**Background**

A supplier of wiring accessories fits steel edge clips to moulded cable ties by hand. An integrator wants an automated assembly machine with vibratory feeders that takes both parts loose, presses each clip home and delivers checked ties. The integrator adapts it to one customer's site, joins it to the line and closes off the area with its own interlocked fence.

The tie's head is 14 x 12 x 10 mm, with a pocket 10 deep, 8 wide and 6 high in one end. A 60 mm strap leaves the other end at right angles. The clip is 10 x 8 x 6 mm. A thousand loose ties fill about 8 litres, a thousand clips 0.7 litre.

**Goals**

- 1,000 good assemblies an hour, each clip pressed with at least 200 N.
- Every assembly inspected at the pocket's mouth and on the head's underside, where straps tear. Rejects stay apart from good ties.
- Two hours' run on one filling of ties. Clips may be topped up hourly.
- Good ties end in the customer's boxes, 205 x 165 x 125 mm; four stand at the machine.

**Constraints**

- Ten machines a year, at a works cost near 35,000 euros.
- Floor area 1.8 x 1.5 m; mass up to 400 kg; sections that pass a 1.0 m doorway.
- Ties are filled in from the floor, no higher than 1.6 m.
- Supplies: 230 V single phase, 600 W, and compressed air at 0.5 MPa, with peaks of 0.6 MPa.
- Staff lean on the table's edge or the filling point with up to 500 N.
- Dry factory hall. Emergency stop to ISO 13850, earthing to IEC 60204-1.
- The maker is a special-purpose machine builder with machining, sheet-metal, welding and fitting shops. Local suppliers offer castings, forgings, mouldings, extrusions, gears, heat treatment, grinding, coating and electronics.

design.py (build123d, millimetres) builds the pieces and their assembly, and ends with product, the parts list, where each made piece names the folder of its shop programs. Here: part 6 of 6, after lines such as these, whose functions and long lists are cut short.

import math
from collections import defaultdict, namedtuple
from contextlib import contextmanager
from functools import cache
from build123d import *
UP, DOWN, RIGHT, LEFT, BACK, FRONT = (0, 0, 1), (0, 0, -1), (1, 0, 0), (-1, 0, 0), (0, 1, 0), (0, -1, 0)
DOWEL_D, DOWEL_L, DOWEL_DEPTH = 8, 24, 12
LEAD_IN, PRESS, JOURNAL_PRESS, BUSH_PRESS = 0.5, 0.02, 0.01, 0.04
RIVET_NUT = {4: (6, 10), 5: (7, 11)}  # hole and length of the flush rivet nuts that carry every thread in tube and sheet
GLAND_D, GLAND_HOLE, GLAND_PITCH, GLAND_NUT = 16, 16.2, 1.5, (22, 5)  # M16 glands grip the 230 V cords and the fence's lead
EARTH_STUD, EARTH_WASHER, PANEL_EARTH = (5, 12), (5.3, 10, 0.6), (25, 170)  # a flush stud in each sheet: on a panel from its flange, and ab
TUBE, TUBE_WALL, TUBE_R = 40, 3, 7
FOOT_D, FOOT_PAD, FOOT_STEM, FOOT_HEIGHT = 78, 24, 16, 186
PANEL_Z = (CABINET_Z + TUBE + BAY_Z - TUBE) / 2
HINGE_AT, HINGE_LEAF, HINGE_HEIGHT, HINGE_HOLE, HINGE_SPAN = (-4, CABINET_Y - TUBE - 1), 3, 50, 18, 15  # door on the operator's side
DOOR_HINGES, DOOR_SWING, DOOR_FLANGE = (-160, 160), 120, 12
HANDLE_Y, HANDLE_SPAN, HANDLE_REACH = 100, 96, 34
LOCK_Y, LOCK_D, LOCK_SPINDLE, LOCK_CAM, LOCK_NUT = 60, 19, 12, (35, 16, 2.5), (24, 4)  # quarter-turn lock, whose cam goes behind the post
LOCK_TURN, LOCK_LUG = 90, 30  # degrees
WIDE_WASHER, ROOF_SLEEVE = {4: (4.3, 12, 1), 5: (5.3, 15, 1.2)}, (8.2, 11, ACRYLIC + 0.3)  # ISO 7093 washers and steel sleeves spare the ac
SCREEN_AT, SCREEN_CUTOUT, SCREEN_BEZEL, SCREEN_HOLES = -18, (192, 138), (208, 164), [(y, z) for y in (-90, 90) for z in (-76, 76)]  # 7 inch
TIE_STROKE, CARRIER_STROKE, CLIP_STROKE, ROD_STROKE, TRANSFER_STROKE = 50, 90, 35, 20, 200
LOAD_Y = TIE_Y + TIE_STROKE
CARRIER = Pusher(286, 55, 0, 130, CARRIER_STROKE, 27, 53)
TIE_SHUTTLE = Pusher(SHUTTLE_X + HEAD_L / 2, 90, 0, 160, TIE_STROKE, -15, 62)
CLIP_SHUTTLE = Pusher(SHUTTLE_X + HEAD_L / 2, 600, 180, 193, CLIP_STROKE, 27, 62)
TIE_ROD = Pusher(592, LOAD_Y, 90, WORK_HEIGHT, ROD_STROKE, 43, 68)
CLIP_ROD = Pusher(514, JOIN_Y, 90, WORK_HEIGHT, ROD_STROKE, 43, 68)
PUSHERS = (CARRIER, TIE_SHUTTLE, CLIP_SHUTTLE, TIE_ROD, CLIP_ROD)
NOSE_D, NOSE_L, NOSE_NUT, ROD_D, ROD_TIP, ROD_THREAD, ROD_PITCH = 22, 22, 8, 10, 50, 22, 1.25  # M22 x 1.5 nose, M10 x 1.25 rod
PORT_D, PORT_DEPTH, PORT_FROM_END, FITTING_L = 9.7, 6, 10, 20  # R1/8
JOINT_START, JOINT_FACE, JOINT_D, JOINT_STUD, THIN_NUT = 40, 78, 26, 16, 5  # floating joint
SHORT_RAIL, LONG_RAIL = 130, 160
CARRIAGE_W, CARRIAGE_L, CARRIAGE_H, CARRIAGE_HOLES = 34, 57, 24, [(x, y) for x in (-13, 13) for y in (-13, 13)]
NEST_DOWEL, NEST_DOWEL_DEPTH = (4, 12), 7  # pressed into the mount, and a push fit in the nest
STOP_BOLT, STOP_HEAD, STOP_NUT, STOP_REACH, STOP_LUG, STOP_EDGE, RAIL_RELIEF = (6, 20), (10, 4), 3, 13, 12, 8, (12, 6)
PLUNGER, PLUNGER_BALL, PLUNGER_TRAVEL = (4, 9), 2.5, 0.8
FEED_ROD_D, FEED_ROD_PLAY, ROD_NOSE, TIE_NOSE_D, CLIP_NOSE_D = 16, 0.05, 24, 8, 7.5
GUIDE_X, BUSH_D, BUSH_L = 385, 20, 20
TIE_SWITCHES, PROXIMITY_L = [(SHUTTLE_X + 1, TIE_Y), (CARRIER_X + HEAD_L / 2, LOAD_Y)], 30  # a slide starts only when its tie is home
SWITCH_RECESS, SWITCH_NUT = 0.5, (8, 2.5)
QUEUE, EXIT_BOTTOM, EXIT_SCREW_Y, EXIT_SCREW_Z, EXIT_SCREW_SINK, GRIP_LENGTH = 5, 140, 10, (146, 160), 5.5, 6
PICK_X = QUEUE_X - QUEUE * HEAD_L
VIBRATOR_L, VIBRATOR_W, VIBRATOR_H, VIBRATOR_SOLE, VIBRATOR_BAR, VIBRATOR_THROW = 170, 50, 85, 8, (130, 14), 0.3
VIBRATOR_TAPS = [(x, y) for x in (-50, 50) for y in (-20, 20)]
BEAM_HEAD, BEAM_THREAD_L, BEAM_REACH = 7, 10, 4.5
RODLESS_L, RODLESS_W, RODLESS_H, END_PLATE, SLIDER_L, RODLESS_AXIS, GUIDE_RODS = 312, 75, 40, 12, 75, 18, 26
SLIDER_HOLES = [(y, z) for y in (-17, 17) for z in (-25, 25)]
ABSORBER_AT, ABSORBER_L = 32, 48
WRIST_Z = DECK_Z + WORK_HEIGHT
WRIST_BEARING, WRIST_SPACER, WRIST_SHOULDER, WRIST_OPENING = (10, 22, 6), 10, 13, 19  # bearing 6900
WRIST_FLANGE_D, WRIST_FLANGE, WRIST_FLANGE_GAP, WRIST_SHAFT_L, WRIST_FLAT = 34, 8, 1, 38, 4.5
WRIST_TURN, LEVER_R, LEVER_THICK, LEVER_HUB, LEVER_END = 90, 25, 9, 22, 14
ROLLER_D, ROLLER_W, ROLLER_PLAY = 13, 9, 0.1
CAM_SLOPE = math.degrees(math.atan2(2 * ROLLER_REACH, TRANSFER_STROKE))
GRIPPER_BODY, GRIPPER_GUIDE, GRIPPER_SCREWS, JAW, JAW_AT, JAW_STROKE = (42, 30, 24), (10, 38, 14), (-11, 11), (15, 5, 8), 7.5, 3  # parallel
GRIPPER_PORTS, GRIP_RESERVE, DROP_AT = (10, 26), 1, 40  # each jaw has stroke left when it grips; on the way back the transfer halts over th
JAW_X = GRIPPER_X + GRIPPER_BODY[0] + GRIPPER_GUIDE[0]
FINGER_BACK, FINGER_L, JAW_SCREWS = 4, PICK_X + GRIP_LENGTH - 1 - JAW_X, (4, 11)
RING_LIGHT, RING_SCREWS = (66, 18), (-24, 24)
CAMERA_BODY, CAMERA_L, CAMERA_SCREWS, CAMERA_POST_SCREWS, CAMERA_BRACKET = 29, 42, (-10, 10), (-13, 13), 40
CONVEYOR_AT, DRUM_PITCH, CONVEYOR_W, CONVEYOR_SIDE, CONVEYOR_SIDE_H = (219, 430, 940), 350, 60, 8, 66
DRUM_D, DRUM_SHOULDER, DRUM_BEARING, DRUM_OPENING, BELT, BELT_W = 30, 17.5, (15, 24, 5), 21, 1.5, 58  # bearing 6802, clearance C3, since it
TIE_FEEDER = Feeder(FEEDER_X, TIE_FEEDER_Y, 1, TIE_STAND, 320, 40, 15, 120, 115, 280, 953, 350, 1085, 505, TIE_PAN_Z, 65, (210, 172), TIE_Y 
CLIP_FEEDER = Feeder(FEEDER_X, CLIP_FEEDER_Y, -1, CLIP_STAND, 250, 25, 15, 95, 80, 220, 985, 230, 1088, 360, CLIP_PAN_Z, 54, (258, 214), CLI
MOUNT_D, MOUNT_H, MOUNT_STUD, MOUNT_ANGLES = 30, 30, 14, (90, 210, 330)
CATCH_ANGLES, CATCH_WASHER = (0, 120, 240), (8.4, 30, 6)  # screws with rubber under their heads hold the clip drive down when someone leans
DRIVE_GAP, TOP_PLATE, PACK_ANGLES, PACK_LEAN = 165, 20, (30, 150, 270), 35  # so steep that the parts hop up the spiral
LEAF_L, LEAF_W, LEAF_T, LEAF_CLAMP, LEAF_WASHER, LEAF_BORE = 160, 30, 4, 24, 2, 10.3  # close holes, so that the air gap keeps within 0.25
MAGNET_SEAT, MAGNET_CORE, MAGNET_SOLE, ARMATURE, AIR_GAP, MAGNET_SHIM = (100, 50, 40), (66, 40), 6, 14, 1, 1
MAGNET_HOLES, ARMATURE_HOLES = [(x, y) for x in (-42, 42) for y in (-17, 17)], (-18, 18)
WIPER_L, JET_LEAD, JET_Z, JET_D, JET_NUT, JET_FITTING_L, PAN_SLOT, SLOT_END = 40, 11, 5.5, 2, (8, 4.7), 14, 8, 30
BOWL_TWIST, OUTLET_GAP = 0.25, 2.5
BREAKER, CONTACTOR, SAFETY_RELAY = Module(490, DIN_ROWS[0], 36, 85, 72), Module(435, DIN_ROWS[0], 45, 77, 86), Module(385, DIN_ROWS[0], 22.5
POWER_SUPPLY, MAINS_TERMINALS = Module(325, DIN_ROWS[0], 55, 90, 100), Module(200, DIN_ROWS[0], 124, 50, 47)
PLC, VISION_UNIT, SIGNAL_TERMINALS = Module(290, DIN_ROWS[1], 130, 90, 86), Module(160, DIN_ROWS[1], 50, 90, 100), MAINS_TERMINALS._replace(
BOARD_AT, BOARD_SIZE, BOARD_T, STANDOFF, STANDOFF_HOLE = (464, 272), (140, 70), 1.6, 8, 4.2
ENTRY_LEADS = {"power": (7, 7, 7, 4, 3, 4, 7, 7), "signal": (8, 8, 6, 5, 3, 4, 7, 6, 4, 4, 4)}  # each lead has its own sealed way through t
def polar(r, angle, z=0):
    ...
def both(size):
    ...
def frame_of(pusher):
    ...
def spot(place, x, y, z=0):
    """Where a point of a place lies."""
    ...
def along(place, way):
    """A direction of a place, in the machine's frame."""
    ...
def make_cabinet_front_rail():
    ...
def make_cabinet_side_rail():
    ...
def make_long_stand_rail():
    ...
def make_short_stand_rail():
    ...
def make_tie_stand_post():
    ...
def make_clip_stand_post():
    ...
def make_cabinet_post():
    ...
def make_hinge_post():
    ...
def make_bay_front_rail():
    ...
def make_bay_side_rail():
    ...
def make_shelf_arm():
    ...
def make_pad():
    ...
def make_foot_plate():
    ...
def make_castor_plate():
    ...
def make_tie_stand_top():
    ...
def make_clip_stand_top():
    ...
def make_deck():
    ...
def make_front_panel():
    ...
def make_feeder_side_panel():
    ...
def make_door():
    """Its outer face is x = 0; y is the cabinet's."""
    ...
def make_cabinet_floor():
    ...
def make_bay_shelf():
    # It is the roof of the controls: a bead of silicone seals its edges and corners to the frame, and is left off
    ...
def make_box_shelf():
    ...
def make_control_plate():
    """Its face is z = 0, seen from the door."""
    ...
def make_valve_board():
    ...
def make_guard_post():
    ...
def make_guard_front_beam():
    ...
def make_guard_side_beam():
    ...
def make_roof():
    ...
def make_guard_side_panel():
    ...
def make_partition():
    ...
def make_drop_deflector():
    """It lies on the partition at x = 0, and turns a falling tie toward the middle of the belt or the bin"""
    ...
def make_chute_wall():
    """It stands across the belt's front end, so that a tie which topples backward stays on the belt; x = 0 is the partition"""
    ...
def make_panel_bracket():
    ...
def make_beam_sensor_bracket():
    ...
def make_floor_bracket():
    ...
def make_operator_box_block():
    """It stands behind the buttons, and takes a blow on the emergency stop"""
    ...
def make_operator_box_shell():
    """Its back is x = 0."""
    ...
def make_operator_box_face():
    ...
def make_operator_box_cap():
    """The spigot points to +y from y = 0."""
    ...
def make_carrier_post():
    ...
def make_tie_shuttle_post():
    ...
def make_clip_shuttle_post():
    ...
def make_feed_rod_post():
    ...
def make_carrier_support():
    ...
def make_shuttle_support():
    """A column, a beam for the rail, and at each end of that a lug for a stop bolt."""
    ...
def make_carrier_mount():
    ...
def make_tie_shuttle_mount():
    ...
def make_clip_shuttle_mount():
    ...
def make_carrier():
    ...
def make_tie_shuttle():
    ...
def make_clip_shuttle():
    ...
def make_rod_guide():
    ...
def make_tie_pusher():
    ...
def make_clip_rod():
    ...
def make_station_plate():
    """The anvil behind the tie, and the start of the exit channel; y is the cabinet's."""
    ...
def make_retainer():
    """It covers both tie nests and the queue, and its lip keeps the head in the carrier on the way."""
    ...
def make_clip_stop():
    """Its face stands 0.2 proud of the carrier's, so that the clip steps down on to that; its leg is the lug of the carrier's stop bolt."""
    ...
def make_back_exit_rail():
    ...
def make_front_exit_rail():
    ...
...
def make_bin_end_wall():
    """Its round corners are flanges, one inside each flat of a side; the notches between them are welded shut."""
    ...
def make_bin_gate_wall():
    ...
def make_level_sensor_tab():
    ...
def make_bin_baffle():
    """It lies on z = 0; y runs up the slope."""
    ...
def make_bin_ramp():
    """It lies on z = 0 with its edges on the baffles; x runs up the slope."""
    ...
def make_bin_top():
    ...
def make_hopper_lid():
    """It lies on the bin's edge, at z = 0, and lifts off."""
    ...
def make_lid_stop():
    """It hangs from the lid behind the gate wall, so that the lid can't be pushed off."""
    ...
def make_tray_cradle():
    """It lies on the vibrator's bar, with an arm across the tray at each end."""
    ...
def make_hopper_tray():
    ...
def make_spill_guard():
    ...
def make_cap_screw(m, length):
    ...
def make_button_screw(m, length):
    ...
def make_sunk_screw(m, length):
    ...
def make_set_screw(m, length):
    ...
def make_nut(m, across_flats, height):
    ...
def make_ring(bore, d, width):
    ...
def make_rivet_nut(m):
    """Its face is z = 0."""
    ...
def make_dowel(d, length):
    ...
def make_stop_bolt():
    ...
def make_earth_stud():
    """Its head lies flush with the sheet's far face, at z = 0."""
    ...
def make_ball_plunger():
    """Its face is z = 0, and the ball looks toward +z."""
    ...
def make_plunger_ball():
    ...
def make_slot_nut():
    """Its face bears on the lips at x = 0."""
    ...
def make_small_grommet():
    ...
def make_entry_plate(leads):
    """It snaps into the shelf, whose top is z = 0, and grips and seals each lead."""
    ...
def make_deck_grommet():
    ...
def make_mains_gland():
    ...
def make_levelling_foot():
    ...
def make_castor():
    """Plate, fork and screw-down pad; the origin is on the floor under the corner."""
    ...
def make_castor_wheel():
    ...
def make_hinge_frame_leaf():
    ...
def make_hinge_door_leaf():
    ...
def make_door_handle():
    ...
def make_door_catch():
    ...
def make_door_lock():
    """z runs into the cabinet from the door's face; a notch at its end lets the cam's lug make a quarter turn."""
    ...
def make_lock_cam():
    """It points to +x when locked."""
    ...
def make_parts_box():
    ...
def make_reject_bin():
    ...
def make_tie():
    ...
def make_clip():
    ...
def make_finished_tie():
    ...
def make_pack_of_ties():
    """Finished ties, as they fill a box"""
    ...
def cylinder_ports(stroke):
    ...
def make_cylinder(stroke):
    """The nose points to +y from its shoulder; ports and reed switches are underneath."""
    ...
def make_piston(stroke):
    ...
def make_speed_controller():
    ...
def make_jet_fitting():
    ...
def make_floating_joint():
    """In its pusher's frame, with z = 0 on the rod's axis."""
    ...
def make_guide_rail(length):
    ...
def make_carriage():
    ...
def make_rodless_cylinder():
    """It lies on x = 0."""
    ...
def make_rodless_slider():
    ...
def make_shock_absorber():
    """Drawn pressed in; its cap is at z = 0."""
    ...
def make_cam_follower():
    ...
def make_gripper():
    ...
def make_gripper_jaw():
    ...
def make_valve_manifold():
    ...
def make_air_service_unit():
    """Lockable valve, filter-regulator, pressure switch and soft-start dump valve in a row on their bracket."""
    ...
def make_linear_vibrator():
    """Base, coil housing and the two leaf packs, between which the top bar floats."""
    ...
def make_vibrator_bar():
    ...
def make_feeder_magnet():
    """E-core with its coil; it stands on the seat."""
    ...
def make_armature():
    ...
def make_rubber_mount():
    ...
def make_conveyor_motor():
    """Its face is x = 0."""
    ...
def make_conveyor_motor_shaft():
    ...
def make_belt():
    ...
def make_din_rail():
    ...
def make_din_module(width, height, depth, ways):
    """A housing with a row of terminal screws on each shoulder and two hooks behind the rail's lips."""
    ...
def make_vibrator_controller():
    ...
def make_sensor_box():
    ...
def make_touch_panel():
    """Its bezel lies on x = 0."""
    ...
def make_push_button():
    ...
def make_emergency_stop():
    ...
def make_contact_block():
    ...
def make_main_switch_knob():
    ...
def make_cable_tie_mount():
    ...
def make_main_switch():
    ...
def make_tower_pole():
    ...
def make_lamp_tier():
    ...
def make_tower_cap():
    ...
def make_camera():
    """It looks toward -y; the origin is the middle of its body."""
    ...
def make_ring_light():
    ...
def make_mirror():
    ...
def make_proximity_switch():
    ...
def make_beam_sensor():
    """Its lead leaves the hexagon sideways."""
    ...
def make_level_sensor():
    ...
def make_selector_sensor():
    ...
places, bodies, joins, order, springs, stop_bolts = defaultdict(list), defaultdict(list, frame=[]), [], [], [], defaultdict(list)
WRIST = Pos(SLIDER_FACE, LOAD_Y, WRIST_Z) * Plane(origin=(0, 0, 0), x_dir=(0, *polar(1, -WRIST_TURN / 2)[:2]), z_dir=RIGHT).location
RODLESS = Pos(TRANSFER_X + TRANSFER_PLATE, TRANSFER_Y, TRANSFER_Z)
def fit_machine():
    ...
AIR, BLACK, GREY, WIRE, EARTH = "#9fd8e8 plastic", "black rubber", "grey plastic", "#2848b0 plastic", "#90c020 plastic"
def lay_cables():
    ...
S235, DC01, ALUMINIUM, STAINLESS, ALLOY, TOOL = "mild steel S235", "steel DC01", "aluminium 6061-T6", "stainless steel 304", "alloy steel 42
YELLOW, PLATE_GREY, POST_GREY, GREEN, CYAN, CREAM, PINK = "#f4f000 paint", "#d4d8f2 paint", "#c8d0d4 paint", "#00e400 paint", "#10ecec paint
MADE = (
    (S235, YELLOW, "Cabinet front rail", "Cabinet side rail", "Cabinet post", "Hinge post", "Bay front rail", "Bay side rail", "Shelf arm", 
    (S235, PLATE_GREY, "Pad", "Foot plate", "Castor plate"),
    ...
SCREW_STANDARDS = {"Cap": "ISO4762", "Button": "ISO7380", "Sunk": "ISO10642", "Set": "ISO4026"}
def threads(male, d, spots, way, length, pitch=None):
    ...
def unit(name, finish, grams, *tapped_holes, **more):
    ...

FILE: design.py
def bought_pieces():
    castor, hinge, tower = "levelling castor 56 mm, 150 kg", "butt hinge 50 x 50 with stop", "signal tower 45 mm, three LED tiers and buzzer, 24 V 4 W"
    rodless, gripper = "guided rodless air cylinder, bore 16, stroke 200, with three reed switches", "parallel air gripper MHZ2-16D, double-acting cylinder of bore 16, with two jaw switches"
    lock, brake = "quarter-turn cabinet lock for a double-bit key", "ball plunger M4, 2 to 5 N"
    vibrator, magnet, motor = "linear vibrator size 140 with electromagnet, 230 V 25 W", "feeder electromagnet with armature, 230 V 200 W, 500 N", "gear motor 60 mm with centred shaft, 230 V 6 W, 25:1"
    button = lambda name, finish, grams: unit(f"{name}, 22 mm head", finish, grams, threads(True, 22, [(0, 0, 0)], DOWN, 18, 1))
    pieces = {
        "Nut M4": {"bought": "ISO4032 M4"}, "Nut M5": {"bought": "ISO4032 M5"}, "Foot nut": {"bought": "ISO4032 M16", "finish": PINK}, "Washer M10": {"bought": "ISO7089 M10"},
        "Rod nut": {"bought": "ISO4035 M10x1.25"}, "Absorber nut": {"bought": "ISO4035 M10x1"}, "Sensor nut": {"bought": "ISO4035 M6"}, "Dowel": {"bought": f"ISO2338 {DOWEL_D}x{DOWEL_L}"},
        "Standoff": {"bought": f"STANDOFF M3x{STANDOFF}"}, "Mains gland": {"bought": "GLAND M16"}, "Earth stud": {"bought": "STUD M{}x{}".format(*EARTH_STUD)},
        "Stop bolt": {"bought": "ISO4017 M{}x{}".format(*STOP_BOLT)}, "Stop nut": {"bought": "ISO4035 M6"}, "Nest dowel": {"bought": "ISO2338 {}x{}".format(*NEST_DOWEL)},
        "Serrated washer": unit("serrated lock washer M5", "zinc steel", 0.3, material="steel"),
        **{f"{name} bearing {ring} ring": {"bought": f"BEARING {size}"} for name, size in (("Wrist", 6900), ("Drum", 6802)) for ring in ("inner", "outer")},
        **{f"Rivet nut M{m}": unit(f"flush rivet nut M{m}", "zinc steel", 0.3 * m, threads(False, m, [(0, 0, 0)], UP, length)) for m, (_, length) in RIVET_NUT.items()},
        **{f"Wide washer M{m}": unit(f"wide washer M{m}, {d} x {t}", "zinc steel", round(0.0055 * d * d * t, 1), material="steel") for m, (_, d, t) in WIDE_WASHER.items()},
        "Roof sleeve": unit("steel spacer 8.2 x 11, cut to 5.3", "zinc steel", 1.7, material="steel"),
        "Gland nut": unit("lock nut M16 x 1.5", GREY, 2, threads(False, GLAND_D, [(0, 0, 0)], UP, GLAND_NUT[1], GLAND_PITCH)),
        "Nose nut": unit("cylinder nose nut M22 x 1.5", "zinc steel", 24, threads(False, NOSE_D, [(0, 0, 0)], UP, NOSE_NUT, 1.5)),
        "Slot nut": unit("T-slot nut M6 for slot 8", "zinc steel", 8, threads(False, 6, [(0, 0, 0)], RIGHT, 5)),
        "Small grommet": unit("grommet for a 16 mm hole", BLACK, 1, material="rubber"),
        **{f"{name.capitalize()} entry plate": unit(f"cable entry grommet plate for a 50 mm hole, {len(leads)} ways with strain relief, IP65", BLACK, 20, material="rubber")
           for name, leads in ENTRY_LEADS.items()},
        "Deck grommet": unit("grommet for a 25 mm hole in 15 mm plate", BLACK, 4, material="rubber"),
        "Ball plunger": unit(brake, "steel", 0.6, threads(True, PLUNGER[0], [(0, 0, 0)], DOWN, PLUNGER[1])), "Plunger ball": unit(brake, "chrome", 0.06),
        "Levelling foot": unit("levelling foot 78 mm, M16 x 150", PINK, 520, threads(True, FOOT_STEM, [(0, 0, FOOT_HEIGHT)], DOWN, 150)),
        "Castor": unit(castor, "#70f4f4 paint", 850), "Castor wheel": unit(castor, "black plastic", 70),
        "Hinge frame leaf": unit(hinge, "chrome", 40), "Hinge door leaf": unit(hinge, "chrome", 30),
        "Door handle": unit("bow handle 96 mm", "aluminium", 55, threads(False, 5, [(0, 0, z) for z in both(HANDLE_SPAN)], LEFT, 11)),
        "Door catch": unit("magnetic door catch 40 N", "black plastic", 18),
        "Door lock": unit(lock, "chrome", 50, threads(True, LOCK_D, [(0, 0, 0)], UP, TUBE - 0.1, 1)), "Lock cam": unit(lock, "zinc steel", 45),
        "Lock nut": unit("lock nut M19 x 1", "zinc steel", 7, threads(False, LOCK_D, [(0, 0, 0)], UP, LOCK_NUT[1], 1)),
        "Main switch knob": button("red and yellow main switch knob for a padlock", "#e00000 plastic", 45),
        "Main switch": unit("two-pole main switch 230 V 20 A with terminal covers and ring nut M22 x 1", "black plastic", 110, threads(False, 22, [(0, 0, 0)], UP, 18, 1)),
        "Cable tie mount": unit("adhesive tie mount 19 x 19 with cable tie", "white plastic", 2, material="PA6"),
        "Parts box": unit("parts box 205 x 165 x 125", "#ecb09c plastic", 230, material="PP"),
        "Reject bin": unit("shelf bin 208 x 132 x 50", "#e80000 plastic", 115, material="PP"),
        "Tie": unit("cable tie with clip pocket", "black plastic", 1.7, material="PA6", prop=True),
        "Clip": unit("edge clip", "#10ecec paint", 0.9, material="spring steel", prop=True),
        "Finished tie": unit("cable tie with edge clip", "black plastic", 2.6, material="PA6", prop=True),
        "Pack of ties": unit("cable ties with edge clips, pack of 300", "black plastic", 780, material="PA6", prop=True),
        "Speed controller": unit("push-in speed controller R1/8 for 6 mm tube", GREY, 14, threads(True, PORT_D, [(0, 0, 0)], DOWN, PORT_DEPTH, 0.907)),
        "Jet nut": unit("stainless weld nut M5", GREEN, 1.3, threads(False, 5, [(0, 0, 0)], UP, JET_NUT[1]), material=STAINLESS),
        "Jet fitting": unit("push-in fitting M5 for 4 mm tube", "nickel", 4, threads(True, 5, [(0, 0, 0)], DOWN, 4)),
        "Floating joint": unit("floating joint M10 x 1.25", CYAN, 95, threads(False, ROD_D, [(0, JOINT_START, 0)], BACK, ROD_TIP - JOINT_START + 2, ROD_PITCH),
                               threads(True, ROD_D, [(0, JOINT_FACE, 0)], BACK, JOINT_STUD, ROD_PITCH)),
        "Rod bush": unit("oilless bronze bush 16 x 20 x 20", "brass", 18, material="sintered bronze"),
        **{f"Guide rail {n}": unit(f"linear guide rail size 15, {n} long", "steel", round(1.25 * n)) for n in (SHORT_RAIL, LONG_RAIL)},
        "Carriage": unit("linear guide ball carriage EGH15CA", "steel", 150, threads(False, 4, [(x, y, CARRIAGE_H) for x, y in CARRIAGE_HOLES], DOWN, 6)),
        "Rodless cylinder": unit(rodless, CYAN, 950, *[threads(False, 10, [(ABSORBER_AT, s * RODLESS_L / 2, 0)], (0, -s, 0), END_PLATE, 1) for s in (-1, 1)]),
        "Rodless slider": unit(rodless, CYAN, 520, threads(False, 5, [(RODLESS_H, y, z) for y, z in SLIDER_HOLES], LEFT, 10)),
        "Shock absorber": unit("shock absorber M10 x 1, 7 mm stroke", CYAN, 25, threads(True, 10, [(0, 0, 5)], UP, ABSORBER_L - 9, 1)),
        "Cam follower": unit("needle cam follower 13 x 9 with short M5 stud", "steel", 11, threads(True, 5, [(0, 0, 0)], UP, LEVER_THICK - 0.5)),
        "Gripper": unit(gripper, "#c4e0b8 paint", 100, threads(False, 4, [(0, y, 0) for y in GRIPPER_SCREWS], RIGHT, 8)),
        "Gripper jaw": unit(gripper, "steel", 8, threads(False, 3, [(x, JAW_AT, 0) for x in JAW_SCREWS], BACK, JAW[1])),
        "Valve manifold": unit("valve manifold with exhaust throttles: six 5/2, one closed-centre 5/3 and two 3/2 solenoid valves 24 V 2.5 W", "aluminium", 1900),
        "Air service unit": unit("air service unit G1/4 with lockable valve, filter-regulator, pressure switch and soft-start dump valve 24 V 3 W", GREY, 1100),
        "Linear vibrator": unit(vibrator, "#e0b060 paint", 3000),
        "Vibrator bar": unit(vibrator, "aluminium", 240, threads(False, 4, [(x, y, VIBRATOR_H) for x, y in VIBRATOR_TAPS], DOWN, 10)),
        "Feeder magnet": unit(magnet, "#3878b8 paint", 2400),
        "Armature": unit(magnet, "steel", 280, threads(False, 6, [(x, 0, 0) for x in ARMATURE_HOLES], DOWN, ARMATURE)),
        "Catch washer": unit("steel-faced rubber washer 30 x 6 for M8", BLACK, 8, material="rubber"),
        "Rubber mount": unit("rubber mount 30 x 30, M8 stud and M8 thread", BLACK, 50, threads(True, 8, [(0, 0, MOUNT_H)], UP, MOUNT_STUD), threads(False, 8, [(0, 0, 0)], UP, 12)),
        "Conveyor motor": unit(motor, "#b8b8b0 paint", 1100), "Conveyor motor shaft": unit(motor, "steel", 16),
        "Belt": unit("endless elastic urethane belt 58 x 778, fitted with 2% stretch", "#38805c rubber", 80, material="TPU"),
        "DIN rail": unit("DIN rail 35 x 7.5", "zinc steel", 150),
        "Breaker": unit("two-pole residual-current circuit breaker with overload trip, 230 V 10 A, 30 mA", "white plastic", 220),
        "Contactor": unit("contactor 230 V 9 A, coil 24 V 4 W", GREY, 480),
        "Safety relay": unit("safety relay 24 V 2 W with two two-channel inputs and manual reset", "#f0c800 plastic", 180),
        "Power supply": unit("power supply 230 V to 24 V 4 A", "aluminium", 420),
        "Terminal strip": unit("strip of 20 terminals 2.5 mm2", GREY, 190),
        "PLC": unit("PLC 24 V 12 W, 32 inputs and 32 transistor outputs", "#404448 plastic", 600),
        "Vision unit": unit("vision controller 24 V 10 W with light output", "#404448 plastic", 400),
        "Vibrator controller": unit("variable-frequency feeder controller 230 V 1.5 A, 40 to 140 Hz", "#d8d8d0 paint", 480),
        "Sensor box": unit("sensor distribution box, 12 M8 sockets, 24 V", "#f0c800 plastic", 180),
        "Touch panel": unit("touch panel 7 inch, 24 V 8 W", "black plastic", 600, threads(False, 4, [(0, y, z) for y, z in SCREEN_HOLES], LEFT, 5.5)),
        "Emergency stop": button("emergency stop button", "#e00000 plastic", 40), "Start button": button("lit green push button", "#00a030 plastic", 22),
        "Stop button": button("lit red push button", "#e00000 plastic", 22), "Reset button": button("lit yellow push button", "#f0d800 plastic", 22),
        "Contact block": unit("contact block with ring nut M22 x 1, 24 V 3 A", "black plastic", 28, threads(False, 22, [(0, 0, 0)], UP, 18, 1)),
        "Tower pole": unit(tower, CREAM, 260), "Tower cap": unit(tower, "white plastic", 6),
        "Green lamp": unit(tower, "#008810 plastic", 30), "Amber lamp": unit(tower, "#f4f000 plastic", 30), "Red lamp": unit(tower, "#f00000 plastic", 30),
        "Camera": unit("industrial camera 29 mm with 12 mm lens, 12 V 3 W", "black plastic", 130, threads(False, 3, [(-CAMERA_BODY / 2, y, 0) for y in CAMERA_SCREWS], RIGHT, 5)),
        "Ring light": unit("LED ring light 66 mm, 24 V 4 W", "#f8a0e8 paint", 90, threads(False, 3, [(0, 0, z) for z in RING_SCREWS], FRONT, 8)),
        "Mirror": unit("front-surface mirror 15 x 15 x 2", "chrome", 1.1, material="glass"),
        "Proximity switch": unit("inductive proximity switch M5, 24 V", "chrome", 6, threads(True, 5, [(0, 0, 0)], DOWN, PROXIMITY_L, 0.5)),
        "Tie switch": unit("photoelectric proximity switch M5, 24 V", "chrome", 6, threads(True, 5, [(0, 0, 0)], DOWN, PROXIMITY_L, 0.5)),
        "Switch nut": unit("lock nut M5 x 0.5", "nickel", 0.7, threads(False, 5, [(0, 0, 0)], UP, SWITCH_NUT[1], 0.5)),
        "Beam sensor": unit("through-beam sensor head M6, 24 V", "chrome", 5, threads(True, 6, [(0, 0, 0)], DOWN, BEAM_THREAD_L)),
        "Level sensor": unit("laser distance sensor, 500 mm, 24 V", "black plastic", 20),
        "Selector sensor": unit("vision sensor with its own light, 24 V 3 W", "black plastic", 60),
    }
    for stroke in {pusher.stroke for pusher in PUSHERS}:
        name = f"round air cylinder MA25x{stroke} with reed switches"
        pieces[f"Cylinder 25x{stroke}"] = unit(name, CYAN, round(170 + 0.7 * stroke), threads(True, NOSE_D, [(0, 0, 0)], BACK, NOSE_L, 1.5), threads(False, PORT_D, cylinder_ports(stroke), UP, PORT_DEPTH + 1, 0.907))
        pieces[f"Piston 25x{stroke}"] = unit(name, "chrome", round(85 + 0.6 * stroke), threads(True, ROD_D, [(0, ROD_TIP, 0)], FRONT, ROD_THREAD, ROD_PITCH))
    for name in places:
        if " screw M" in name:
            pieces[name] = {"bought": f"{SCREW_STANDARDS[name.split()[0]]} {name.split()[-1]}"}
    return pieces


def first(body, piece):
    """That body's first copy of a piece."""
    return next(name for name in bodies[body] if name.startswith(piece + "-"))


def slide(name, point, axis, travel, on="frame"):
    return {"name": name, "type": "slide", "on": on, "moves": name, "at": point, "axis": axis, "range": travel}


def hinge(name, point, axis, travel=None, on="frame", **more):
    return {"name": name, "type": "hinge", "on": on, "moves": name, "at": point, "axis": axis} | ({"range": travel} if travel else {}) | more


if __name__ == "__main__":
    fit_machine()
    assembly = Compound(children=[
        *[place * make_cabinet_front_rail() for place in places["Cabinet front rail"]],  # Cabinet front rail
        *[place * make_cabinet_side_rail() for place in places["Cabinet side rail"]],  # Cabinet side rail
        *[place * make_cabinet_post() for place in places["Cabinet post"]],  # Cabinet post
        *[place * make_castor_plate() for place in places["Castor plate"]],  # Castor plate
        places["Hinge post"][0] * make_hinge_post(),  # Hinge post-1
        *[place * make_bay_front_rail() for place in places["Bay front rail"]],  # Bay front rail
        *[place * make_bay_side_rail() for place in places["Bay side rail"]],  # Bay side rail
        *[place * make_pad() for place in places["Pad"]],  # Pad
        *[place * make_shelf_arm() for place in places["Shelf arm"]],  # Shelf arm
        *[place * make_rivet_nut(5) for place in places["Rivet nut M5"]],  # Rivet nut M5
        *[place * make_castor() for place in places["Castor"]],  # Castor
        *[place * make_castor_wheel() for place in places["Castor wheel"]],  # Castor wheel
        places["Cabinet floor"][0] * make_cabinet_floor(),  # Cabinet floor-1
        *[place * make_earth_stud() for place in places["Earth stud"]],  # Earth stud
        *[place * make_ring(*EARTH_WASHER) for place in places["Serrated washer"]],  # Serrated washer
        *[place * make_nut(5, 8, 4.7) for place in places["Nut M5"]],  # Nut M5
        *[place * make_mains_gland() for place in places["Mains gland"]],  # Mains gland
        *[place * make_nut(GLAND_D, *GLAND_NUT) for place in places["Gland nut"]],  # Gland nut
        *[place * make_front_panel() for place in places["Front panel"]],  # Front panel
        places["Feeder side panel"][0] * make_feeder_side_panel(),  # Feeder side panel-1
        places["Bay shelf"][0] * make_bay_shelf(),  # Bay shelf-1
        places["Power entry plate"][0] * make_entry_plate(ENTRY_LEADS["power"]),  # Power entry plate-1
        places["Signal entry plate"][0] * make_entry_plate(ENTRY_LEADS["signal"]),  # Signal entry plate-1
        *[place * make_rivet_nut(4) for place in places["Rivet nut M4"]],  # Rivet nut M4
        places["Control plate"][0] * make_control_plate(),  # Control plate-1
        *[place * make_ring(3, STANDOFF_HOLE, STANDOFF) for place in places["Standoff"]],  # Standoff
        places["Valve board"][0] * make_valve_board(),  # Valve board-1
        *[place * make_din_rail() for place in places["DIN rail"]],  # DIN rail
        places["Breaker"][0] * make_din_module(*BREAKER[2:], 2),  # Breaker-1
        places["Contactor"][0] * make_din_module(*CONTACTOR[2:], 4),  # Contactor-1
        places["Safety relay"][0] * make_din_module(*SAFETY_RELAY[2:], 4),  # Safety relay-1
        places["Power supply"][0] * make_din_module(*POWER_SUPPLY[2:], 6),  # Power supply-1
        *[place * make_din_module(*MAINS_TERMINALS[2:], 20) for place in places["Terminal strip"]],  # Terminal strip
        places["PLC"][0] * make_din_module(*PLC[2:], 22),  # PLC-1
        places["Vision unit"][0] * make_din_module(*VISION_UNIT[2:], 5),  # Vision unit-1
        *[place * make_vibrator_controller() for place in places["Vibrator controller"]],  # Vibrator controller
        places["Valve manifold"][0] * make_valve_manifold(),  # Valve manifold-1
        places["Air service unit"][0] * make_air_service_unit(),  # Air service unit-1
        *[place * make_sensor_box() for place in places["Sensor box"]],  # Sensor box
        *[place * make_door_catch() for place in places["Door catch"]],  # Door catch
        places["Door"][0] * make_door(),  # Door-1
        places["Door handle"][0] * make_door_handle(),  # Door handle-1
        places["Door lock"][0] * make_door_lock(),  # Door lock-1
        places["Lock nut"][0] * make_nut(LOCK_D, *LOCK_NUT),  # Lock nut-1
        places["Lock cam"][0] * make_lock_cam(),  # Lock cam-1
        places["Main switch knob"][0] * make_main_switch_knob(),  # Main switch knob-1
        places["Main switch"][0] * make_main_switch(),  # Main switch-1
        *[place * make_cable_tie_mount() for place in places["Cable tie mount"]],  # Cable tie mount
        *[place * make_hinge_frame_leaf() for place in places["Hinge frame leaf"]],  # Hinge frame leaf
        *[place * make_hinge_door_leaf() for place in places["Hinge door leaf"]],  # Hinge door leaf
        places["Deck"][0] * make_deck(),  # Deck-1
        *[place * make_deck_grommet() for place in places["Deck grommet"]],  # Deck grommet
        *[place * make_guard_post() for place in places["Guard post"]],  # Guard post
        places["Operator box block"][0] * make_operator_box_block(),  # Operator box block-1
        *[place * make_panel_bracket() for place in places["Panel bracket"]],  # Panel bracket
        *[place * make_beam_sensor_bracket() for place in places["Beam sensor bracket"]],  # Beam sensor bracket
        *[place * make_beam_sensor() for place in places["Beam sensor"]],  # Beam sensor
        *[place * make_nut(6, 10, STOP_NUT) for place in places["Sensor nut"]],  # Sensor nut
        *[place * make_shuttle_support() for place in places["Shuttle support"]],  # Shuttle support
        *[place * make_dowel(DOWEL_D, DOWEL_L) for place in places["Dowel"]],  # Dowel
        *[place * make_guide_rail(SHORT_RAIL) for place in places["Guide rail 130"]],  # Guide rail 130
        *[place * make_carriage() for place in places["Carriage"]],  # Carriage
        *[place * make_stop_bolt() for place in places["Stop bolt"]],  # Stop bolt
        *[place * make_nut(STOP_BOLT[0], STOP_HEAD[0], STOP_NUT) for place in places["Stop nut"]],  # Stop nut
        places["Tie shuttle mount"][0] * make_tie_shuttle_mount(),  # Tie shuttle mount-1
        *[place * make_dowel(*NEST_DOWEL) for place in places["Nest dowel"]],  # Nest dowel
        places["Tie shuttle"][0] * make_tie_shuttle(),  # Tie shuttle-1
        places["Clip shuttle mount"][0] * make_clip_shuttle_mount(),  # Clip shuttle mount-1
        places["Clip shuttle"][0] * make_clip_shuttle(),  # Clip shuttle-1
        *[place * make_feed_rod_post() for place in places["Feed rod post"]],  # Feed rod post
        *[place * make_cylinder(ROD_STROKE) for place in places["Cylinder 25x20"]],  # Cylinder 25x20
        *[place * make_piston(ROD_STROKE) for place in places["Piston 25x20"]],  # Piston 25x20
        *[place * make_speed_controller() for place in places["Speed controller"]],  # Speed controller
        *[place * make_nut(NOSE_D, 30, NOSE_NUT) for place in places["Nose nut"]],  # Nose nut
        *[place * make_nut(ROD_D, 16, THIN_NUT) for place in places["Rod nut"]],  # Rod nut
        *[place * make_floating_joint() for place in places["Floating joint"]],  # Floating joint
        *[place * make_rod_guide() for place in places["Rod guide"]],  # Rod guide
        *[place * make_ring(FEED_ROD_D, BUSH_D + BUSH_PRESS, BUSH_L) for place in places["Rod bush"]],  # Rod bush
        places["Tie pusher"][0] * make_tie_pusher(),  # Tie pusher-1
        places["Clip rod"][0] * make_clip_rod(),  # Clip rod-1
        places["Carrier support"][0] * make_carrier_support(),  # Carrier support-1
        places["Guide rail 160"][0] * make_guide_rail(LONG_RAIL),  # Guide rail 160-1
        places["Carrier mount"][0] * make_carrier_mount(),  # Carrier mount-1
        places["Carrier"][0] * make_carrier(),  # Carrier-1
        *[place * make_ball_plunger() for place in places["Ball plunger"]],  # Ball plunger
        *[place * make_plunger_ball() for place in places["Plunger ball"]],  # Plunger ball
        places["Station plate"][0] * make_station_plate(),  # Station plate-1
        places["Back exit rail"][0] * make_back_exit_rail(),  # Back exit rail-1
        places["Front exit rail"][0] * make_front_exit_rail(),  # Front exit rail-1
        places["Clip stop"][0] * make_clip_stop(),  # Clip stop-1
        *[place * make_proximity_switch() for place in places["Proximity switch"]],  # Proximity switch
        places["Retainer"][0] * make_retainer(),  # Retainer-1
        *[place * make_proximity_switch() for place in places["Tie switch"]],  # Tie switch
        *[place * make_nut(5, *SWITCH_NUT) for place in places["Switch nut"]],  # Switch nut
        places["Partition"][0] * make_partition(),  # Partition-1
        *[place * make_ring(*WIDE_WASHER[5]) for place in places["Wide washer M5"]],  # Wide washer M5
        *[place * make_conveyor_side() for place in places["Conveyor side"]],  # Conveyor side
        *[place * make_ring(18.4, *DRUM_BEARING[1:]) for place in places["Drum bearing outer ring"]],  # Drum bearing outer ring
        *[place * make_ring(DRUM_BEARING[0], 17.9, DRUM_BEARING[2]) for place in places["Drum bearing inner ring"]],  # Drum bearing inner ring
        places["Conveyor motor"][0] * make_conveyor_motor(),  # Conveyor motor-1
        places["Conveyor motor shaft"][0] * make_conveyor_motor_shaft(),  # Conveyor motor shaft-1
        *[place * make_drum() for place in places["Drum"]],  # Drum
        places["Conveyor bed"][0] * make_conveyor_bed(),  # Conveyor bed-1
        *[place * make_conveyor_foot() for place in places["Conveyor foot"]],  # Conveyor foot
        places["Belt"][0] * make_belt(),  # Belt-1
        places["Drop deflector"][0] * make_drop_deflector(),  # Drop deflector-1
        places["Chute wall"][0] * make_chute_wall(),  # Chute wall-1
        *[place * make_ring(*WIDE_WASHER[4]) for place in places["Wide washer M4"]],  # Wide washer M4
        *[place * make_nut(4, 7, 3.2) for place in places["Nut M4"]],  # Nut M4
        places["Mirror block"][0] * make_mirror_block(),  # Mirror block-1
        places["Mirror"][0] * make_mirror(),  # Mirror-1
        places["Camera post"][0] * make_camera_post(),  # Camera post-1
        places["Camera hood"][0] * make_camera_hood(),  # Camera hood-1
        places["Camera hood cheek"][0] * make_camera_hood_cheek(),  # Camera hood cheek-1
        places["Ring light"][0] * make_ring_light(),  # Ring light-1
        places["Camera"][0] * make_camera(),  # Camera-1
        places["Camera bracket"][0] * make_camera_bracket(),  # Camera bracket-1
        places["Tie shuttle post"][0] * make_tie_shuttle_post(),  # Tie shuttle post-1
        places["Cylinder 25x50"][0] * make_cylinder(TIE_STROKE),  # Cylinder 25x50-1
        places["Piston 25x50"][0] * make_piston(TIE_STROKE),  # Piston 25x50-1
        places["Clip shuttle post"][0] * make_clip_shuttle_post(),  # Clip shuttle post-1
        places["Cylinder 25x35"][0] * make_cylinder(CLIP_STROKE),  # Cylinder 25x35-1
        places["Piston 25x35"][0] * make_piston(CLIP_STROKE),  # Piston 25x35-1
        places["Carrier post"][0] * make_carrier_post(),  # Carrier post-1
        places["Cylinder 25x90"][0] * make_cylinder(CARRIER_STROKE),  # Cylinder 25x90-1
        places["Piston 25x90"][0] * make_piston(CARRIER_STROKE),  # Piston 25x90-1
        *[place * make_finished_tie() for place in places["Finished tie"]],  # Finished tie
        *[place * make_linear_vibrator() for place in places["Linear vibrator"]],  # Linear vibrator
        *[place * make_vibrator_bar() for place in places["Vibrator bar"]],  # Vibrator bar
        *[place * make_track_spine() for place in places["Track spine"]],  # Track spine
        places["Back tie rail"][0] * make_back_tie_rail(),  # Back tie rail-1
        places["Front tie rail"][0] * make_front_tie_rail(),  # Front tie rail-1
        *[place * make_tie() for place in places["Tie"]],  # Tie
        places["Tie track cover"][0] * make_tie_track_cover(),  # Tie track cover-1
        *[place * make_support_rod() for place in places["Support rod"]],  # Support rod
        places["Vibrator seat"][0] * make_vibrator_seat(),  # Vibrator seat-1
        places["Clip track"][0] * make_clip_track(),  # Clip track-1
        *[place * make_clip() for place in places["Clip"]],  # Clip
        places["Clip track cover"][0] * make_clip_track_cover(),  # Clip track cover-1
        places["Transfer post"][0] * make_transfer_post(),  # Transfer post-1
        places["Transfer plate"][0] * make_transfer_plate(),  # Transfer plate-1
        places["Cam plate"][0] * make_cam_plate(),  # Cam plate-1
        places["Rodless cylinder"][0] * make_rodless_cylinder(),  # Rodless cylinder-1
        places["Rodless slider"][0] * make_rodless_slider(),  # Rodless slider-1
        *[place * make_shock_absorber() for place in places["Shock absorber"]],  # Shock absorber
        *[place * make_nut(10, 16, THIN_NUT) for place in places["Absorber nut"]],  # Absorber nut
        places["Wrist hanger"][0] * make_wrist_hanger(),  # Wrist hanger-1
        *[place * make_ring(14.4, *WRIST_BEARING[1:]) for place in places["Wrist bearing outer ring"]],  # Wrist bearing outer ring
        *[place * make_ring(WRIST_BEARING[0], 13.8, WRIST_BEARING[2]) for place in places["Wrist bearing inner ring"]],  # Wrist bearing inner ring
        places["Bearing spacer"][0] * make_bearing_spacer(),  # Bearing spacer-1
        places["Gripper"][0] * make_gripper(),  # Gripper-1
        *[place * make_gripper_jaw() for place in places["Gripper jaw"]],  # Gripper jaw
        places["Wrist shaft"][0] * make_wrist_shaft(),  # Wrist shaft-1
        *[place * make_finger() for place in places["Finger"]],  # Finger
        places["Wrist lever"][0] * make_wrist_lever(),  # Wrist lever-1
        places["Cam follower"][0] * make_cam_follower(),  # Cam follower-1
        *[place * make_slot_nut() for place in places["Slot nut"]],  # Slot nut
        places["Guard side panel"][0] * make_guard_side_panel(),  # Guard side panel-1
        *[place * make_guard_front_beam() for place in places["Guard front beam"]],  # Guard front beam
        *[place * make_guard_side_beam() for place in places["Guard side beam"]],  # Guard side beam
        places["Roof"][0] * make_roof(),  # Roof-1
        places["Green lamp"][0] * make_lamp_tier(),  # Green lamp-1
        places["Amber lamp"][0] * make_lamp_tier(),  # Amber lamp-1
        places["Red lamp"][0] * make_lamp_tier(),  # Red lamp-1
        places["Tower cap"][0] * make_tower_cap(),  # Tower cap-1
        places["Tower pole"][0] * make_tower_pole(),  # Tower pole-1
        *[place * make_ring(*ROOF_SLEEVE) for place in places["Roof sleeve"]],  # Roof sleeve
        places["Operator box shell"][0] * make_operator_box_shell(),  # Operator box shell-1
        *[place * make_operator_box_cap() for place in places["Operator box cap"]],  # Operator box cap
        places["Small grommet"][0] * make_small_grommet(),  # Small grommet-1
        places["Operator box face"][0] * make_operator_box_face(),  # Operator box face-1
        places["Touch panel"][0] * make_touch_panel(),  # Touch panel-1
        places["Emergency stop"][0] * make_emergency_stop(),  # Emergency stop-1
        places["Start button"][0] * make_push_button(),  # Start button-1
        places["Stop button"][0] * make_push_button(),  # Stop button-1
        places["Reset button"][0] * make_push_button(),  # Reset button-1
        *[place * make_contact_block() for place in places["Contact block"]],  # Contact block
        places["Box shelf"][0] * make_box_shelf(),  # Box shelf-1
        *[place * make_parts_box() for place in places["Parts box"]],  # Parts box
        *[place * make_pack_of_ties() for place in places["Pack of ties"]],  # Pack of ties
        places["Reject bin"][0] * make_reject_bin(),  # Reject bin-1
        *[place * make_short_stand_rail() for place in places["Short stand rail"]],  # Short stand rail
        *[place * make_clip_stand_post() for place in places["Clip stand post"]],  # Clip stand post
        *[place * make_foot_plate() for place in places["Foot plate"]],  # Foot plate
        *[place * make_levelling_foot() for place in places["Levelling foot"]],  # Levelling foot
        *[place * make_nut(FOOT_STEM, 24, 14.8) for place in places["Foot nut"]],  # Foot nut

        places["Clip stand top"][0] * make_clip_stand_top(),  # Clip stand top-1
        places["Selector post"][0] * make_selector_post(),  # Selector post-1
        places["Clip drive base"][0] * make_clip_drive_base(),  # Clip drive base-1
        *[place * make_rubber_mount() for place in places["Rubber mount"]],  # Rubber mount
        *[place * make_magnet_seat() for place in places["Magnet seat"]],  # Magnet seat
        *[place * make_magnet_shim() for place in places["Magnet shim"]],  # Magnet shim
        *[place * make_feeder_magnet() for place in places["Feeder magnet"]],  # Feeder magnet
        *[place * make_armature() for place in places["Armature"]],  # Armature
        *[place * make_spring_block() for place in places["Spring block"]],  # Spring block
        places["Clip top plate"][0] * make_clip_top_plate(),  # Clip top plate-1
        *[place * make_spring_leaf() for place in places["Spring leaf"]],  # Spring leaf
        *[place * make_leaf_spacer() for place in places["Leaf spacer"]],  # Leaf spacer
        *[place * make_ring(10.5, 20, LEAF_WASHER) for place in places["Washer M10"]],  # Washer M10
        places["Clip drive cover"][0] * make_clip_drive_cover(),  # Clip drive cover-1
        *[place * make_ring(*CATCH_WASHER) for place in places["Catch washer"]],  # Catch washer
        places["Clip bowl floor"][0] * make_clip_bowl_floor(),  # Clip bowl floor-1
        places["Clip bowl spiral"][0] * make_clip_bowl_spiral(),  # Clip bowl spiral-1
        places["Clip bowl wall"][0] * make_clip_bowl_wall(),  # Clip bowl wall-1
        places["Clip bowl pan"][0] * make_clip_bowl_pan(),  # Clip bowl pan-1
        places["Clip pan skirt"][0] * make_clip_pan_skirt(),  # Clip pan skirt-1
        places["Clip plough"][0] * make_clip_plough(),  # Clip plough-1
        places["Clip lane fence"][0] * make_clip_lane_fence(),  # Clip lane fence-1
        places["Clip wiper"][0] * make_clip_wiper(),  # Clip wiper-1
        *[place * make_nut(5, *JET_NUT) for place in places["Jet nut"]],  # Jet nut
        *[place * make_jet_fitting() for place in places["Jet fitting"]],  # Jet fitting
        *[place * make_selector_sensor() for place in places["Selector sensor"]],  # Selector sensor
        *[place * make_long_stand_rail() for place in places["Long stand rail"]],  # Long stand rail
        *[place * make_tie_stand_post() for place in places["Tie stand post"]],  # Tie stand post
        places["Tie stand top"][0] * make_tie_stand_top(),  # Tie stand top-1
        places["Tie drive base"][0] * make_tie_drive_base(),  # Tie drive base-1
        places["Tie top plate"][0] * make_tie_top_plate(),  # Tie top plate-1
        places["Tie drive cover"][0] * make_tie_drive_cover(),  # Tie drive cover-1
        places["Bowl hub"][0] * make_bowl_hub(),  # Bowl hub-1
        places["Tie bowl floor"][0] * make_tie_bowl_floor(),  # Tie bowl floor-1
        places["Tie bowl spiral"][0] * make_tie_bowl_spiral(),  # Tie bowl spiral-1
        places["Tie bowl wall"][0] * make_tie_bowl_wall(),  # Tie bowl wall-1
        places["Tie bowl pan"][0] * make_tie_bowl_pan(),  # Tie bowl pan-1
        places["Tie pan skirt"][0] * make_tie_pan_skirt(),  # Tie pan skirt-1
        places["Tie plough"][0] * make_tie_plough(),  # Tie plough-1
        places["Lane fence"][0] * make_lane_fence(),  # Lane fence-1
        places["Tie wiper"][0] * make_tie_wiper(),  # Tie wiper-1
        places["Pedestal foot"][0] * make_pedestal_foot(),  # Pedestal foot-1
        *[place * make_pedestal_half() for place in places["Pedestal half"]],  # Pedestal half
        places["Vibrator shelf"][0] * make_vibrator_shelf(),  # Vibrator shelf-1
        *[place * make_pedestal_ledge() for place in places["Pedestal ledge"]],  # Pedestal ledge
        places["Tray cradle"][0] * make_tray_cradle(),  # Tray cradle-1
        places["Hopper base"][0] * make_hopper_base(),  # Hopper base-1
        places["Spill guard"][0] * make_spill_guard(),  # Spill guard-1
        places["Hopper tray"][0] * make_hopper_tray(),  # Hopper tray-1
        places["Bin end wall"][0] * make_bin_end_wall(),  # Bin end wall-1
        places["Back bin side"][0] * make_back_bin_side(),  # Back bin side-1
        places["Front bin side"][0] * make_front_bin_side(),  # Front bin side-1
        places["Bin gate wall"][0] * make_bin_gate_wall(),  # Bin gate wall-1
        *[place * make_bin_baffle() for place in places["Bin baffle"]],  # Bin baffle
        places["Bin ramp"][0] * make_bin_ramp(),  # Bin ramp-1
        places["Bin top"][0] * make_bin_top(),  # Bin top-1
        *[place * make_level_sensor_tab() for place in places["Level sensor tab"]],  # Level sensor tab
        places["Level sensor"][0] * make_level_sensor(),  # Level sensor-1
        places["Hopper lid"][0] * make_hopper_lid(),  # Hopper lid-1
        places["Lid stop"][0] * make_lid_stop(),  # Lid stop-1
        *[place * make_floor_bracket() for place in places["Floor bracket"]],  # Floor bracket
        *[place * make_button_screw(3, 6) for place in places["Button screw M3x6"]],  # Button screw M3x6
        *[place * make_button_screw(3, 8) for place in places["Button screw M3x8"]],  # Button screw M3x8
        *[place * make_button_screw(4, 6) for place in places["Button screw M4x6"]],  # Button screw M4x6
        *[place * make_button_screw(4, 10) for place in places["Button screw M4x10"]],  # Button screw M4x10
        *[place * make_button_screw(4, 12) for place in places["Button screw M4x12"]],  # Button screw M4x12
        *[place * make_button_screw(4, 16) for place in places["Button screw M4x16"]],  # Button screw M4x16
        *[place * make_button_screw(4, 20) for place in places["Button screw M4x20"]],  # Button screw M4x20
        *[place * make_button_screw(5, 8) for place in places["Button screw M5x8"]],  # Button screw M5x8
        *[place * make_button_screw(5, 10) for place in places["Button screw M5x10"]],  # Button screw M5x10
        *[place * make_button_screw(5, 12) for place in places["Button screw M5x12"]],  # Button screw M5x12
        *[place * make_button_screw(5, 16) for place in places["Button screw M5x16"]],  # Button screw M5x16
        *[place * make_button_screw(5, 20) for place in places["Button screw M5x20"]],  # Button screw M5x20
        *[place * make_button_screw(6, 10) for place in places["Button screw M6x10"]],  # Button screw M6x10
        *[place * make_button_screw(8, 16) for place in places["Button screw M8x16"]],  # Button screw M8x16
        *[place * make_button_screw(8, 20) for place in places["Button screw M8x20"]],  # Button screw M8x20
        *[place * make_cap_screw(3, 8) for place in places["Cap screw M3x8"]],  # Cap screw M3x8
        *[place * make_cap_screw(3, 14) for place in places["Cap screw M3x14"]],  # Cap screw M3x14
        *[place * make_cap_screw(3, 16) for place in places["Cap screw M3x16"]],  # Cap screw M3x16
        *[place * make_cap_screw(3, 30) for place in places["Cap screw M3x30"]],  # Cap screw M3x30
        *[place * make_cap_screw(4, 8) for place in places["Cap screw M4x8"]],  # Cap screw M4x8
        *[place * make_cap_screw(4, 10) for place in places["Cap screw M4x10"]],  # Cap screw M4x10
        *[place * make_cap_screw(4, 12) for place in places["Cap screw M4x12"]],  # Cap screw M4x12
        *[place * make_cap_screw(4, 16) for place in places["Cap screw M4x16"]],  # Cap screw M4x16
        *[place * make_cap_screw(4, 20) for place in places["Cap screw M4x20"]],  # Cap screw M4x20
        *[place * make_cap_screw(4, 30) for place in places["Cap screw M4x30"]],  # Cap screw M4x30
        *[place * make_cap_screw(4, 35) for place in places["Cap screw M4x35"]],  # Cap screw M4x35
        *[place * make_cap_screw(5, 16) for place in places["Cap screw M5x16"]],  # Cap screw M5x16
        *[place * make_cap_screw(5, 20) for place in places["Cap screw M5x20"]],  # Cap screw M5x20
        *[place * make_cap_screw(5, 25) for place in places["Cap screw M5x25"]],  # Cap screw M5x25
        *[place * make_cap_screw(5, 30) for place in places["Cap screw M5x30"]],  # Cap screw M5x30
        *[place * make_cap_screw(5, 35) for place in places["Cap screw M5x35"]],  # Cap screw M5x35
        *[place * make_cap_screw(5, 65) for place in places["Cap screw M5x65"]],  # Cap screw M5x65
        *[place * make_cap_screw(6, 16) for place in places["Cap screw M6x16"]],  # Cap screw M6x16
        *[place * make_cap_screw(6, 20) for place in places["Cap screw M6x20"]],  # Cap screw M6x20
        *[place * make_cap_screw(6, 25) for place in places["Cap screw M6x25"]],  # Cap screw M6x25
        *[place * make_cap_screw(6, 30) for place in places["Cap screw M6x30"]],  # Cap screw M6x30
        *[place * make_cap_screw(6, 60) for place in places["Cap screw M6x60"]],  # Cap screw M6x60
        *[place * make_cap_screw(8, 20) for place in places["Cap screw M8x20"]],  # Cap screw M8x20
        *[place * make_cap_screw(8, 25) for place in places["Cap screw M8x25"]],  # Cap screw M8x25
        *[place * make_cap_screw(8, 40) for place in places["Cap screw M8x40"]],  # Cap screw M8x40
        *[place * make_cap_screw(8, 55) for place in places["Cap screw M8x55"]],  # Cap screw M8x55
        *[place * make_cap_screw(8, 65) for place in places["Cap screw M8x65"]],  # Cap screw M8x65
        *[place * make_cap_screw(10, 30) for place in places["Cap screw M10x30"]],  # Cap screw M10x30
        places["Set screw M4x6"][0] * make_set_screw(4, 6),  # Set screw M4x6-1
        places["Set screw M4x10"][0] * make_set_screw(4, 10),  # Set screw M4x10-1
        *[place * make_sunk_screw(4, 12) for place in places["Sunk screw M4x12"]],  # Sunk screw M4x12
        *[place * make_sunk_screw(4, 20) for place in places["Sunk screw M4x20"]],  # Sunk screw M4x20
    ])

    pushers = {"carrier": CARRIER, "tie shuttle": TIE_SHUTTLE, "clip shuttle": CLIP_SHUTTLE, "tie pusher": TIE_ROD, "clip rod": CLIP_ROD}
    pistons = {name: first(name, f"Piston 25x{u.stroke}") for name, u in pushers.items()}
    cylinders = {name: [piston.replace("Piston", "Cylinder"), piston] for name, piston in pistons.items()}
    stopped = {"carrier": "Carrier-1", "tie shuttle": "Tie shuttle mount-1", "clip shuttle": "Clip shuttle mount-1"}
    vibrators = {name: [(bar := first(name, "Vibrator bar")).replace("Vibrator bar", "Linear vibrator"), bar] for name in ("tie track", "clip track", "hopper tray")}
    bowls = {"tie bowl": TIE_FEEDER, "clip bowl": CLIP_FEEDER}
    jaws = {"back jaw": BACK, "front jaw": FRONT}
    grip = lambda opening: dict.fromkeys(jaws, opening)
    shake = lambda s: {name: s * BOWL_TWIST for name in bowls} | {name: s * VIBRATOR_THROW for name in vibrators}

    product = {
        "name": "Clip and cable tie assembly machine with vibratory feeders",
        "yearly": 10,
        "pieces": {name: {"folder": name.lower().replace(" ", "_"), "material": material, "finish": finish} for material, finish, *names in MADE for name in names} | bought_pieces(),
        "bodies": dict(bodies),
        # Every screw and threaded stud on the feeders, tracks, slides and transfer, and each threaded switch and plunger, is set with medium thread lock.
        # The wrist's inner rings are a push fit, held between the shaft's shoulder and the lever. The drums' outer rings are a push fit, shut in by the conveyor's sides.
        "joins": joins,
        "joints": [
            *[slide(name, spot(frame_of(u), 0, ROD_TIP, u.height), along(frame_of(u), BACK), [0, u.stroke]) for name, u in pushers.items()],
            slide("transfer", spot(RODLESS, RODLESS_AXIS, TRANSFER_STROKE / 2), FRONT, [0, TRANSFER_STROKE]),
            hinge("wrist", spot(WRIST, 0, 0), RIGHT, [0, WRIST_TURN], "transfer"),
            *[slide(name, (JAW_X, LOAD_Y + way[1] * JAW_AT, WRIST_Z), way, [0, JAW_STROKE], "wrist") for name, way in jaws.items()],
            *[hinge(name, (f.x, f.y, base_top(f) + DRIVE_GAP), (0, 0, f.hand), [-BOWL_TWIST, BOWL_TWIST], flexes=next(s["copy"] for s in springs if s["to"][0] == name))
              for name, f in bowls.items()],
            *[slide(name, spot(place, 0, 0, VIBRATOR_H), LEFT, [-VIBRATOR_THROW, VIBRATOR_THROW]) for name, place in zip(vibrators, places["Linear vibrator"])],
            *[hinge(name, spot(Pos(*CONVEYOR_AT), 0, y), LEFT) for name, y in zip(("idler drum", "drive drum"), both(DRUM_PITCH))],
            hinge("door", (*HINGE_AT, PANEL_Z), DOWN, [0, DOOR_SWING], holds_by=["Door catch-1", "Door-1"], after={"lock": LOCK_TURN}),
            hinge("lock", (0, LOCK_Y, PANEL_Z), RIGHT, [0, LOCK_TURN], "door", holds_by=["Door lock-1", "Lock cam-1"]),
        ],
        "loops": [{"between": ["frame", "wrist"], "type": "slot", "at": spot(WRIST, LEVER_R, 0, -WRIST_SHAFT_L - ROLLER_W / 2), "axis": RIGHT, "along": (0, *polar(1, -CAM_SLOPE)[:2])}],
        "couples": [{"follows": "idler drum", "drive": "drive drum", "between": ["Drum-2", "Drum-1"], "belt": "Belt-1"}],
        "springs": springs,
        "stops": [
            *[{"joint": name, "at": end, "between": [piece, bolt]} for name, piece in stopped.items() for end, bolt in zip((0, pushers[name].stroke), stop_bolts[name])],
            *[{"joint": name, "at": end, "between": cylinders[name]} for name in ("tie pusher", "clip rod") for end in (0, ROD_STROKE)],
            *[{"joint": "transfer", "at": end, "between": ["Rodless slider-1", f"Shock absorber-{k}"]} for k, end in ((1, 0), (2, TRANSFER_STROKE))],
            *[{"joint": name, "at": end, "between": ["Gripper-1", first(name, "Gripper jaw")]} for name in jaws for end in (0, JAW_STROKE)],
            # A vibrator's throw is set at its controller, and its bar meets nothing
            *[{"joint": name, "at": s * VIBRATOR_THROW, "between": pair} for name, pair in vibrators.items() for s in (-1, 1)],
            {"joint": "door", "at": 0, "between": ["Door-1", "Door catch-1"]},
            {"joint": "door", "at": DOOR_SWING, "between": ["Hinge door leaf-1", "Hinge frame leaf-1"]},
            *[{"joint": "lock", "at": end, "between": ["Lock cam-1", "Door lock-1"]} for end in (0, LOCK_TURN)],
        ],
        # Forces are at 0.5 MPa, and 0.6 at the peak; the round cylinders pull a sixth less than they push. A bowl's magnet, capped at 180 W, pulls 450 N on its leaning leaves;
        # its controller is tuned to the bowl's resonance, about 75 Hz for the ties and 125 Hz for the clips.
        "drives": [
            *[{"joint": name, "by": pair, "rated": 245, "peak": 294, "speed": 300} for name, pair in cylinders.items()],
            {"joint": "transfer", "by": ["Rodless cylinder-1", "Rodless slider-1"], "rated": 100, "peak": 120, "speed": 400},
            *[{"joint": name, "by": ["Gripper-1", first(name, "Gripper jaw")], "rated": 34, "peak": 40, "speed": 30} for name in jaws],
            *[{"joint": name, "by": [(armature := first(name, "Armature")).replace("Armature", "Feeder magnet"), armature], "speed": 80,
               "rated": (torque := round(0.45 * f.packs_r * math.tan(math.radians(PACK_LEAN)))), "peak": torque} for name, f in bowls.items()],
            *[{"joint": name, "by": pair, "rated": 60, "peak": 60, "speed": 180} for name, pair in vibrators.items()],
            {"joint": "drive drum", "by": ["Conveyor motor-1", "Conveyor motor shaft-1"], "rated": 1, "peak": 1, "speed": 300},
        ],
        "tools": [{"on": "Finger-1", "at": (PICK_X + GRIP_LENGTH / 2, LOAD_Y, WRIST_Z), "payload_kg": 0.003}],
        # 230 V from the cord by the mains terminals and the main switch in the door to the breaker, 10 A and 30 mA; from that the 24 V supply (0.6 A),
        #   and through the contactor the five feeder controllers (two bowl magnets of 0.8 A, three linear vibrators of 0.1 A) and the conveyor motor (0.1 A).
        #   Control plate, door, three panels, floor, shelf, deck and both stands have an earth wire each from the mains terminals; magnets, vibrators
        #   and motor are earthed by their leads, and the drive covers by the magnets, through serrated washers.
        # 24 V, 4 A from the supply: PLC, vision unit, touch panel, safety relay, tower, sensors, and the fused valve board (ten coils of 0.1 A).
        # PLC inputs, by the two sensor boxes' trunks: thirteen reed switches, two jaw switches, tie in shuttle and in carrier, clip in shuttle, both tracks full,
        #   both selectors, level and pressure. Start, stop and reset come by the operator box's lead.
        # PLC outputs: ten coils by the valve board and the manifold's lead, five controllers by a lead each, and by the signal terminals the buzzer
        #   and three colours, each of which lights its tier and its button.
        # The vision unit feeds and reads the camera and the ring light. The emergency stop or a door switch of the fence opens the safety relay, which drops the contactor and the dump valve.
        # Air, 0.5 MPa: the service unit's G1/4 inlet, manifold, two tubes to each cylinder and to the gripper, and one to each bowl's jet. The filter drains behind the cabinet.
        #   After a stop the dump valve lets the pressure rise over three seconds, so that a vented cylinder creeps to its end.
        "cables": lay_cables(),
        "order": order,
        # The camera looks at the far end of the transfer, over the reject bin. A good tie is taken back to the third reed switch, where the 5/3 valve halts it over the belt.
        "show": [
            {"move": {"tie shuttle": TIE_STROKE} | grip(JAW_STROKE) | shake(1), "seconds": 0.6},
            {"move": {"tie pusher": ROD_STROKE} | shake(-1), "seconds": 0.4},
            {"move": {"tie pusher": 0} | grip(GRIP_RESERVE) | shake(1), "seconds": 0.4},
            {"move": {"carrier": CARRIER_STROKE, "transfer": TRANSFER_STROKE, "drive drum": 300} | shake(-1), "seconds": 1.2},
            {"move": {"clip shuttle": CLIP_STROKE} | shake(1), "seconds": 0.5},
            {"move": {"clip rod": ROD_STROKE} | shake(-1), "seconds": 0.4},
            {"move": {"clip rod": 0, "transfer": DROP_AT, "drive drum": 500} | shake(1), "seconds": 0.7},
            {"move": {"clip shuttle": 0} | grip(JAW_STROKE) | shake(-1), "seconds": 0.4},
            {"move": {"carrier": 0, "transfer": 0, "drive drum": 720} | shake(1), "seconds": 0.8},
            {"move": {"tie shuttle": 0} | grip(0) | shake(0), "seconds": 0.6},
        ],
        "spec": {"grams": 314000, "volts": 230, "watts": 600},
    }
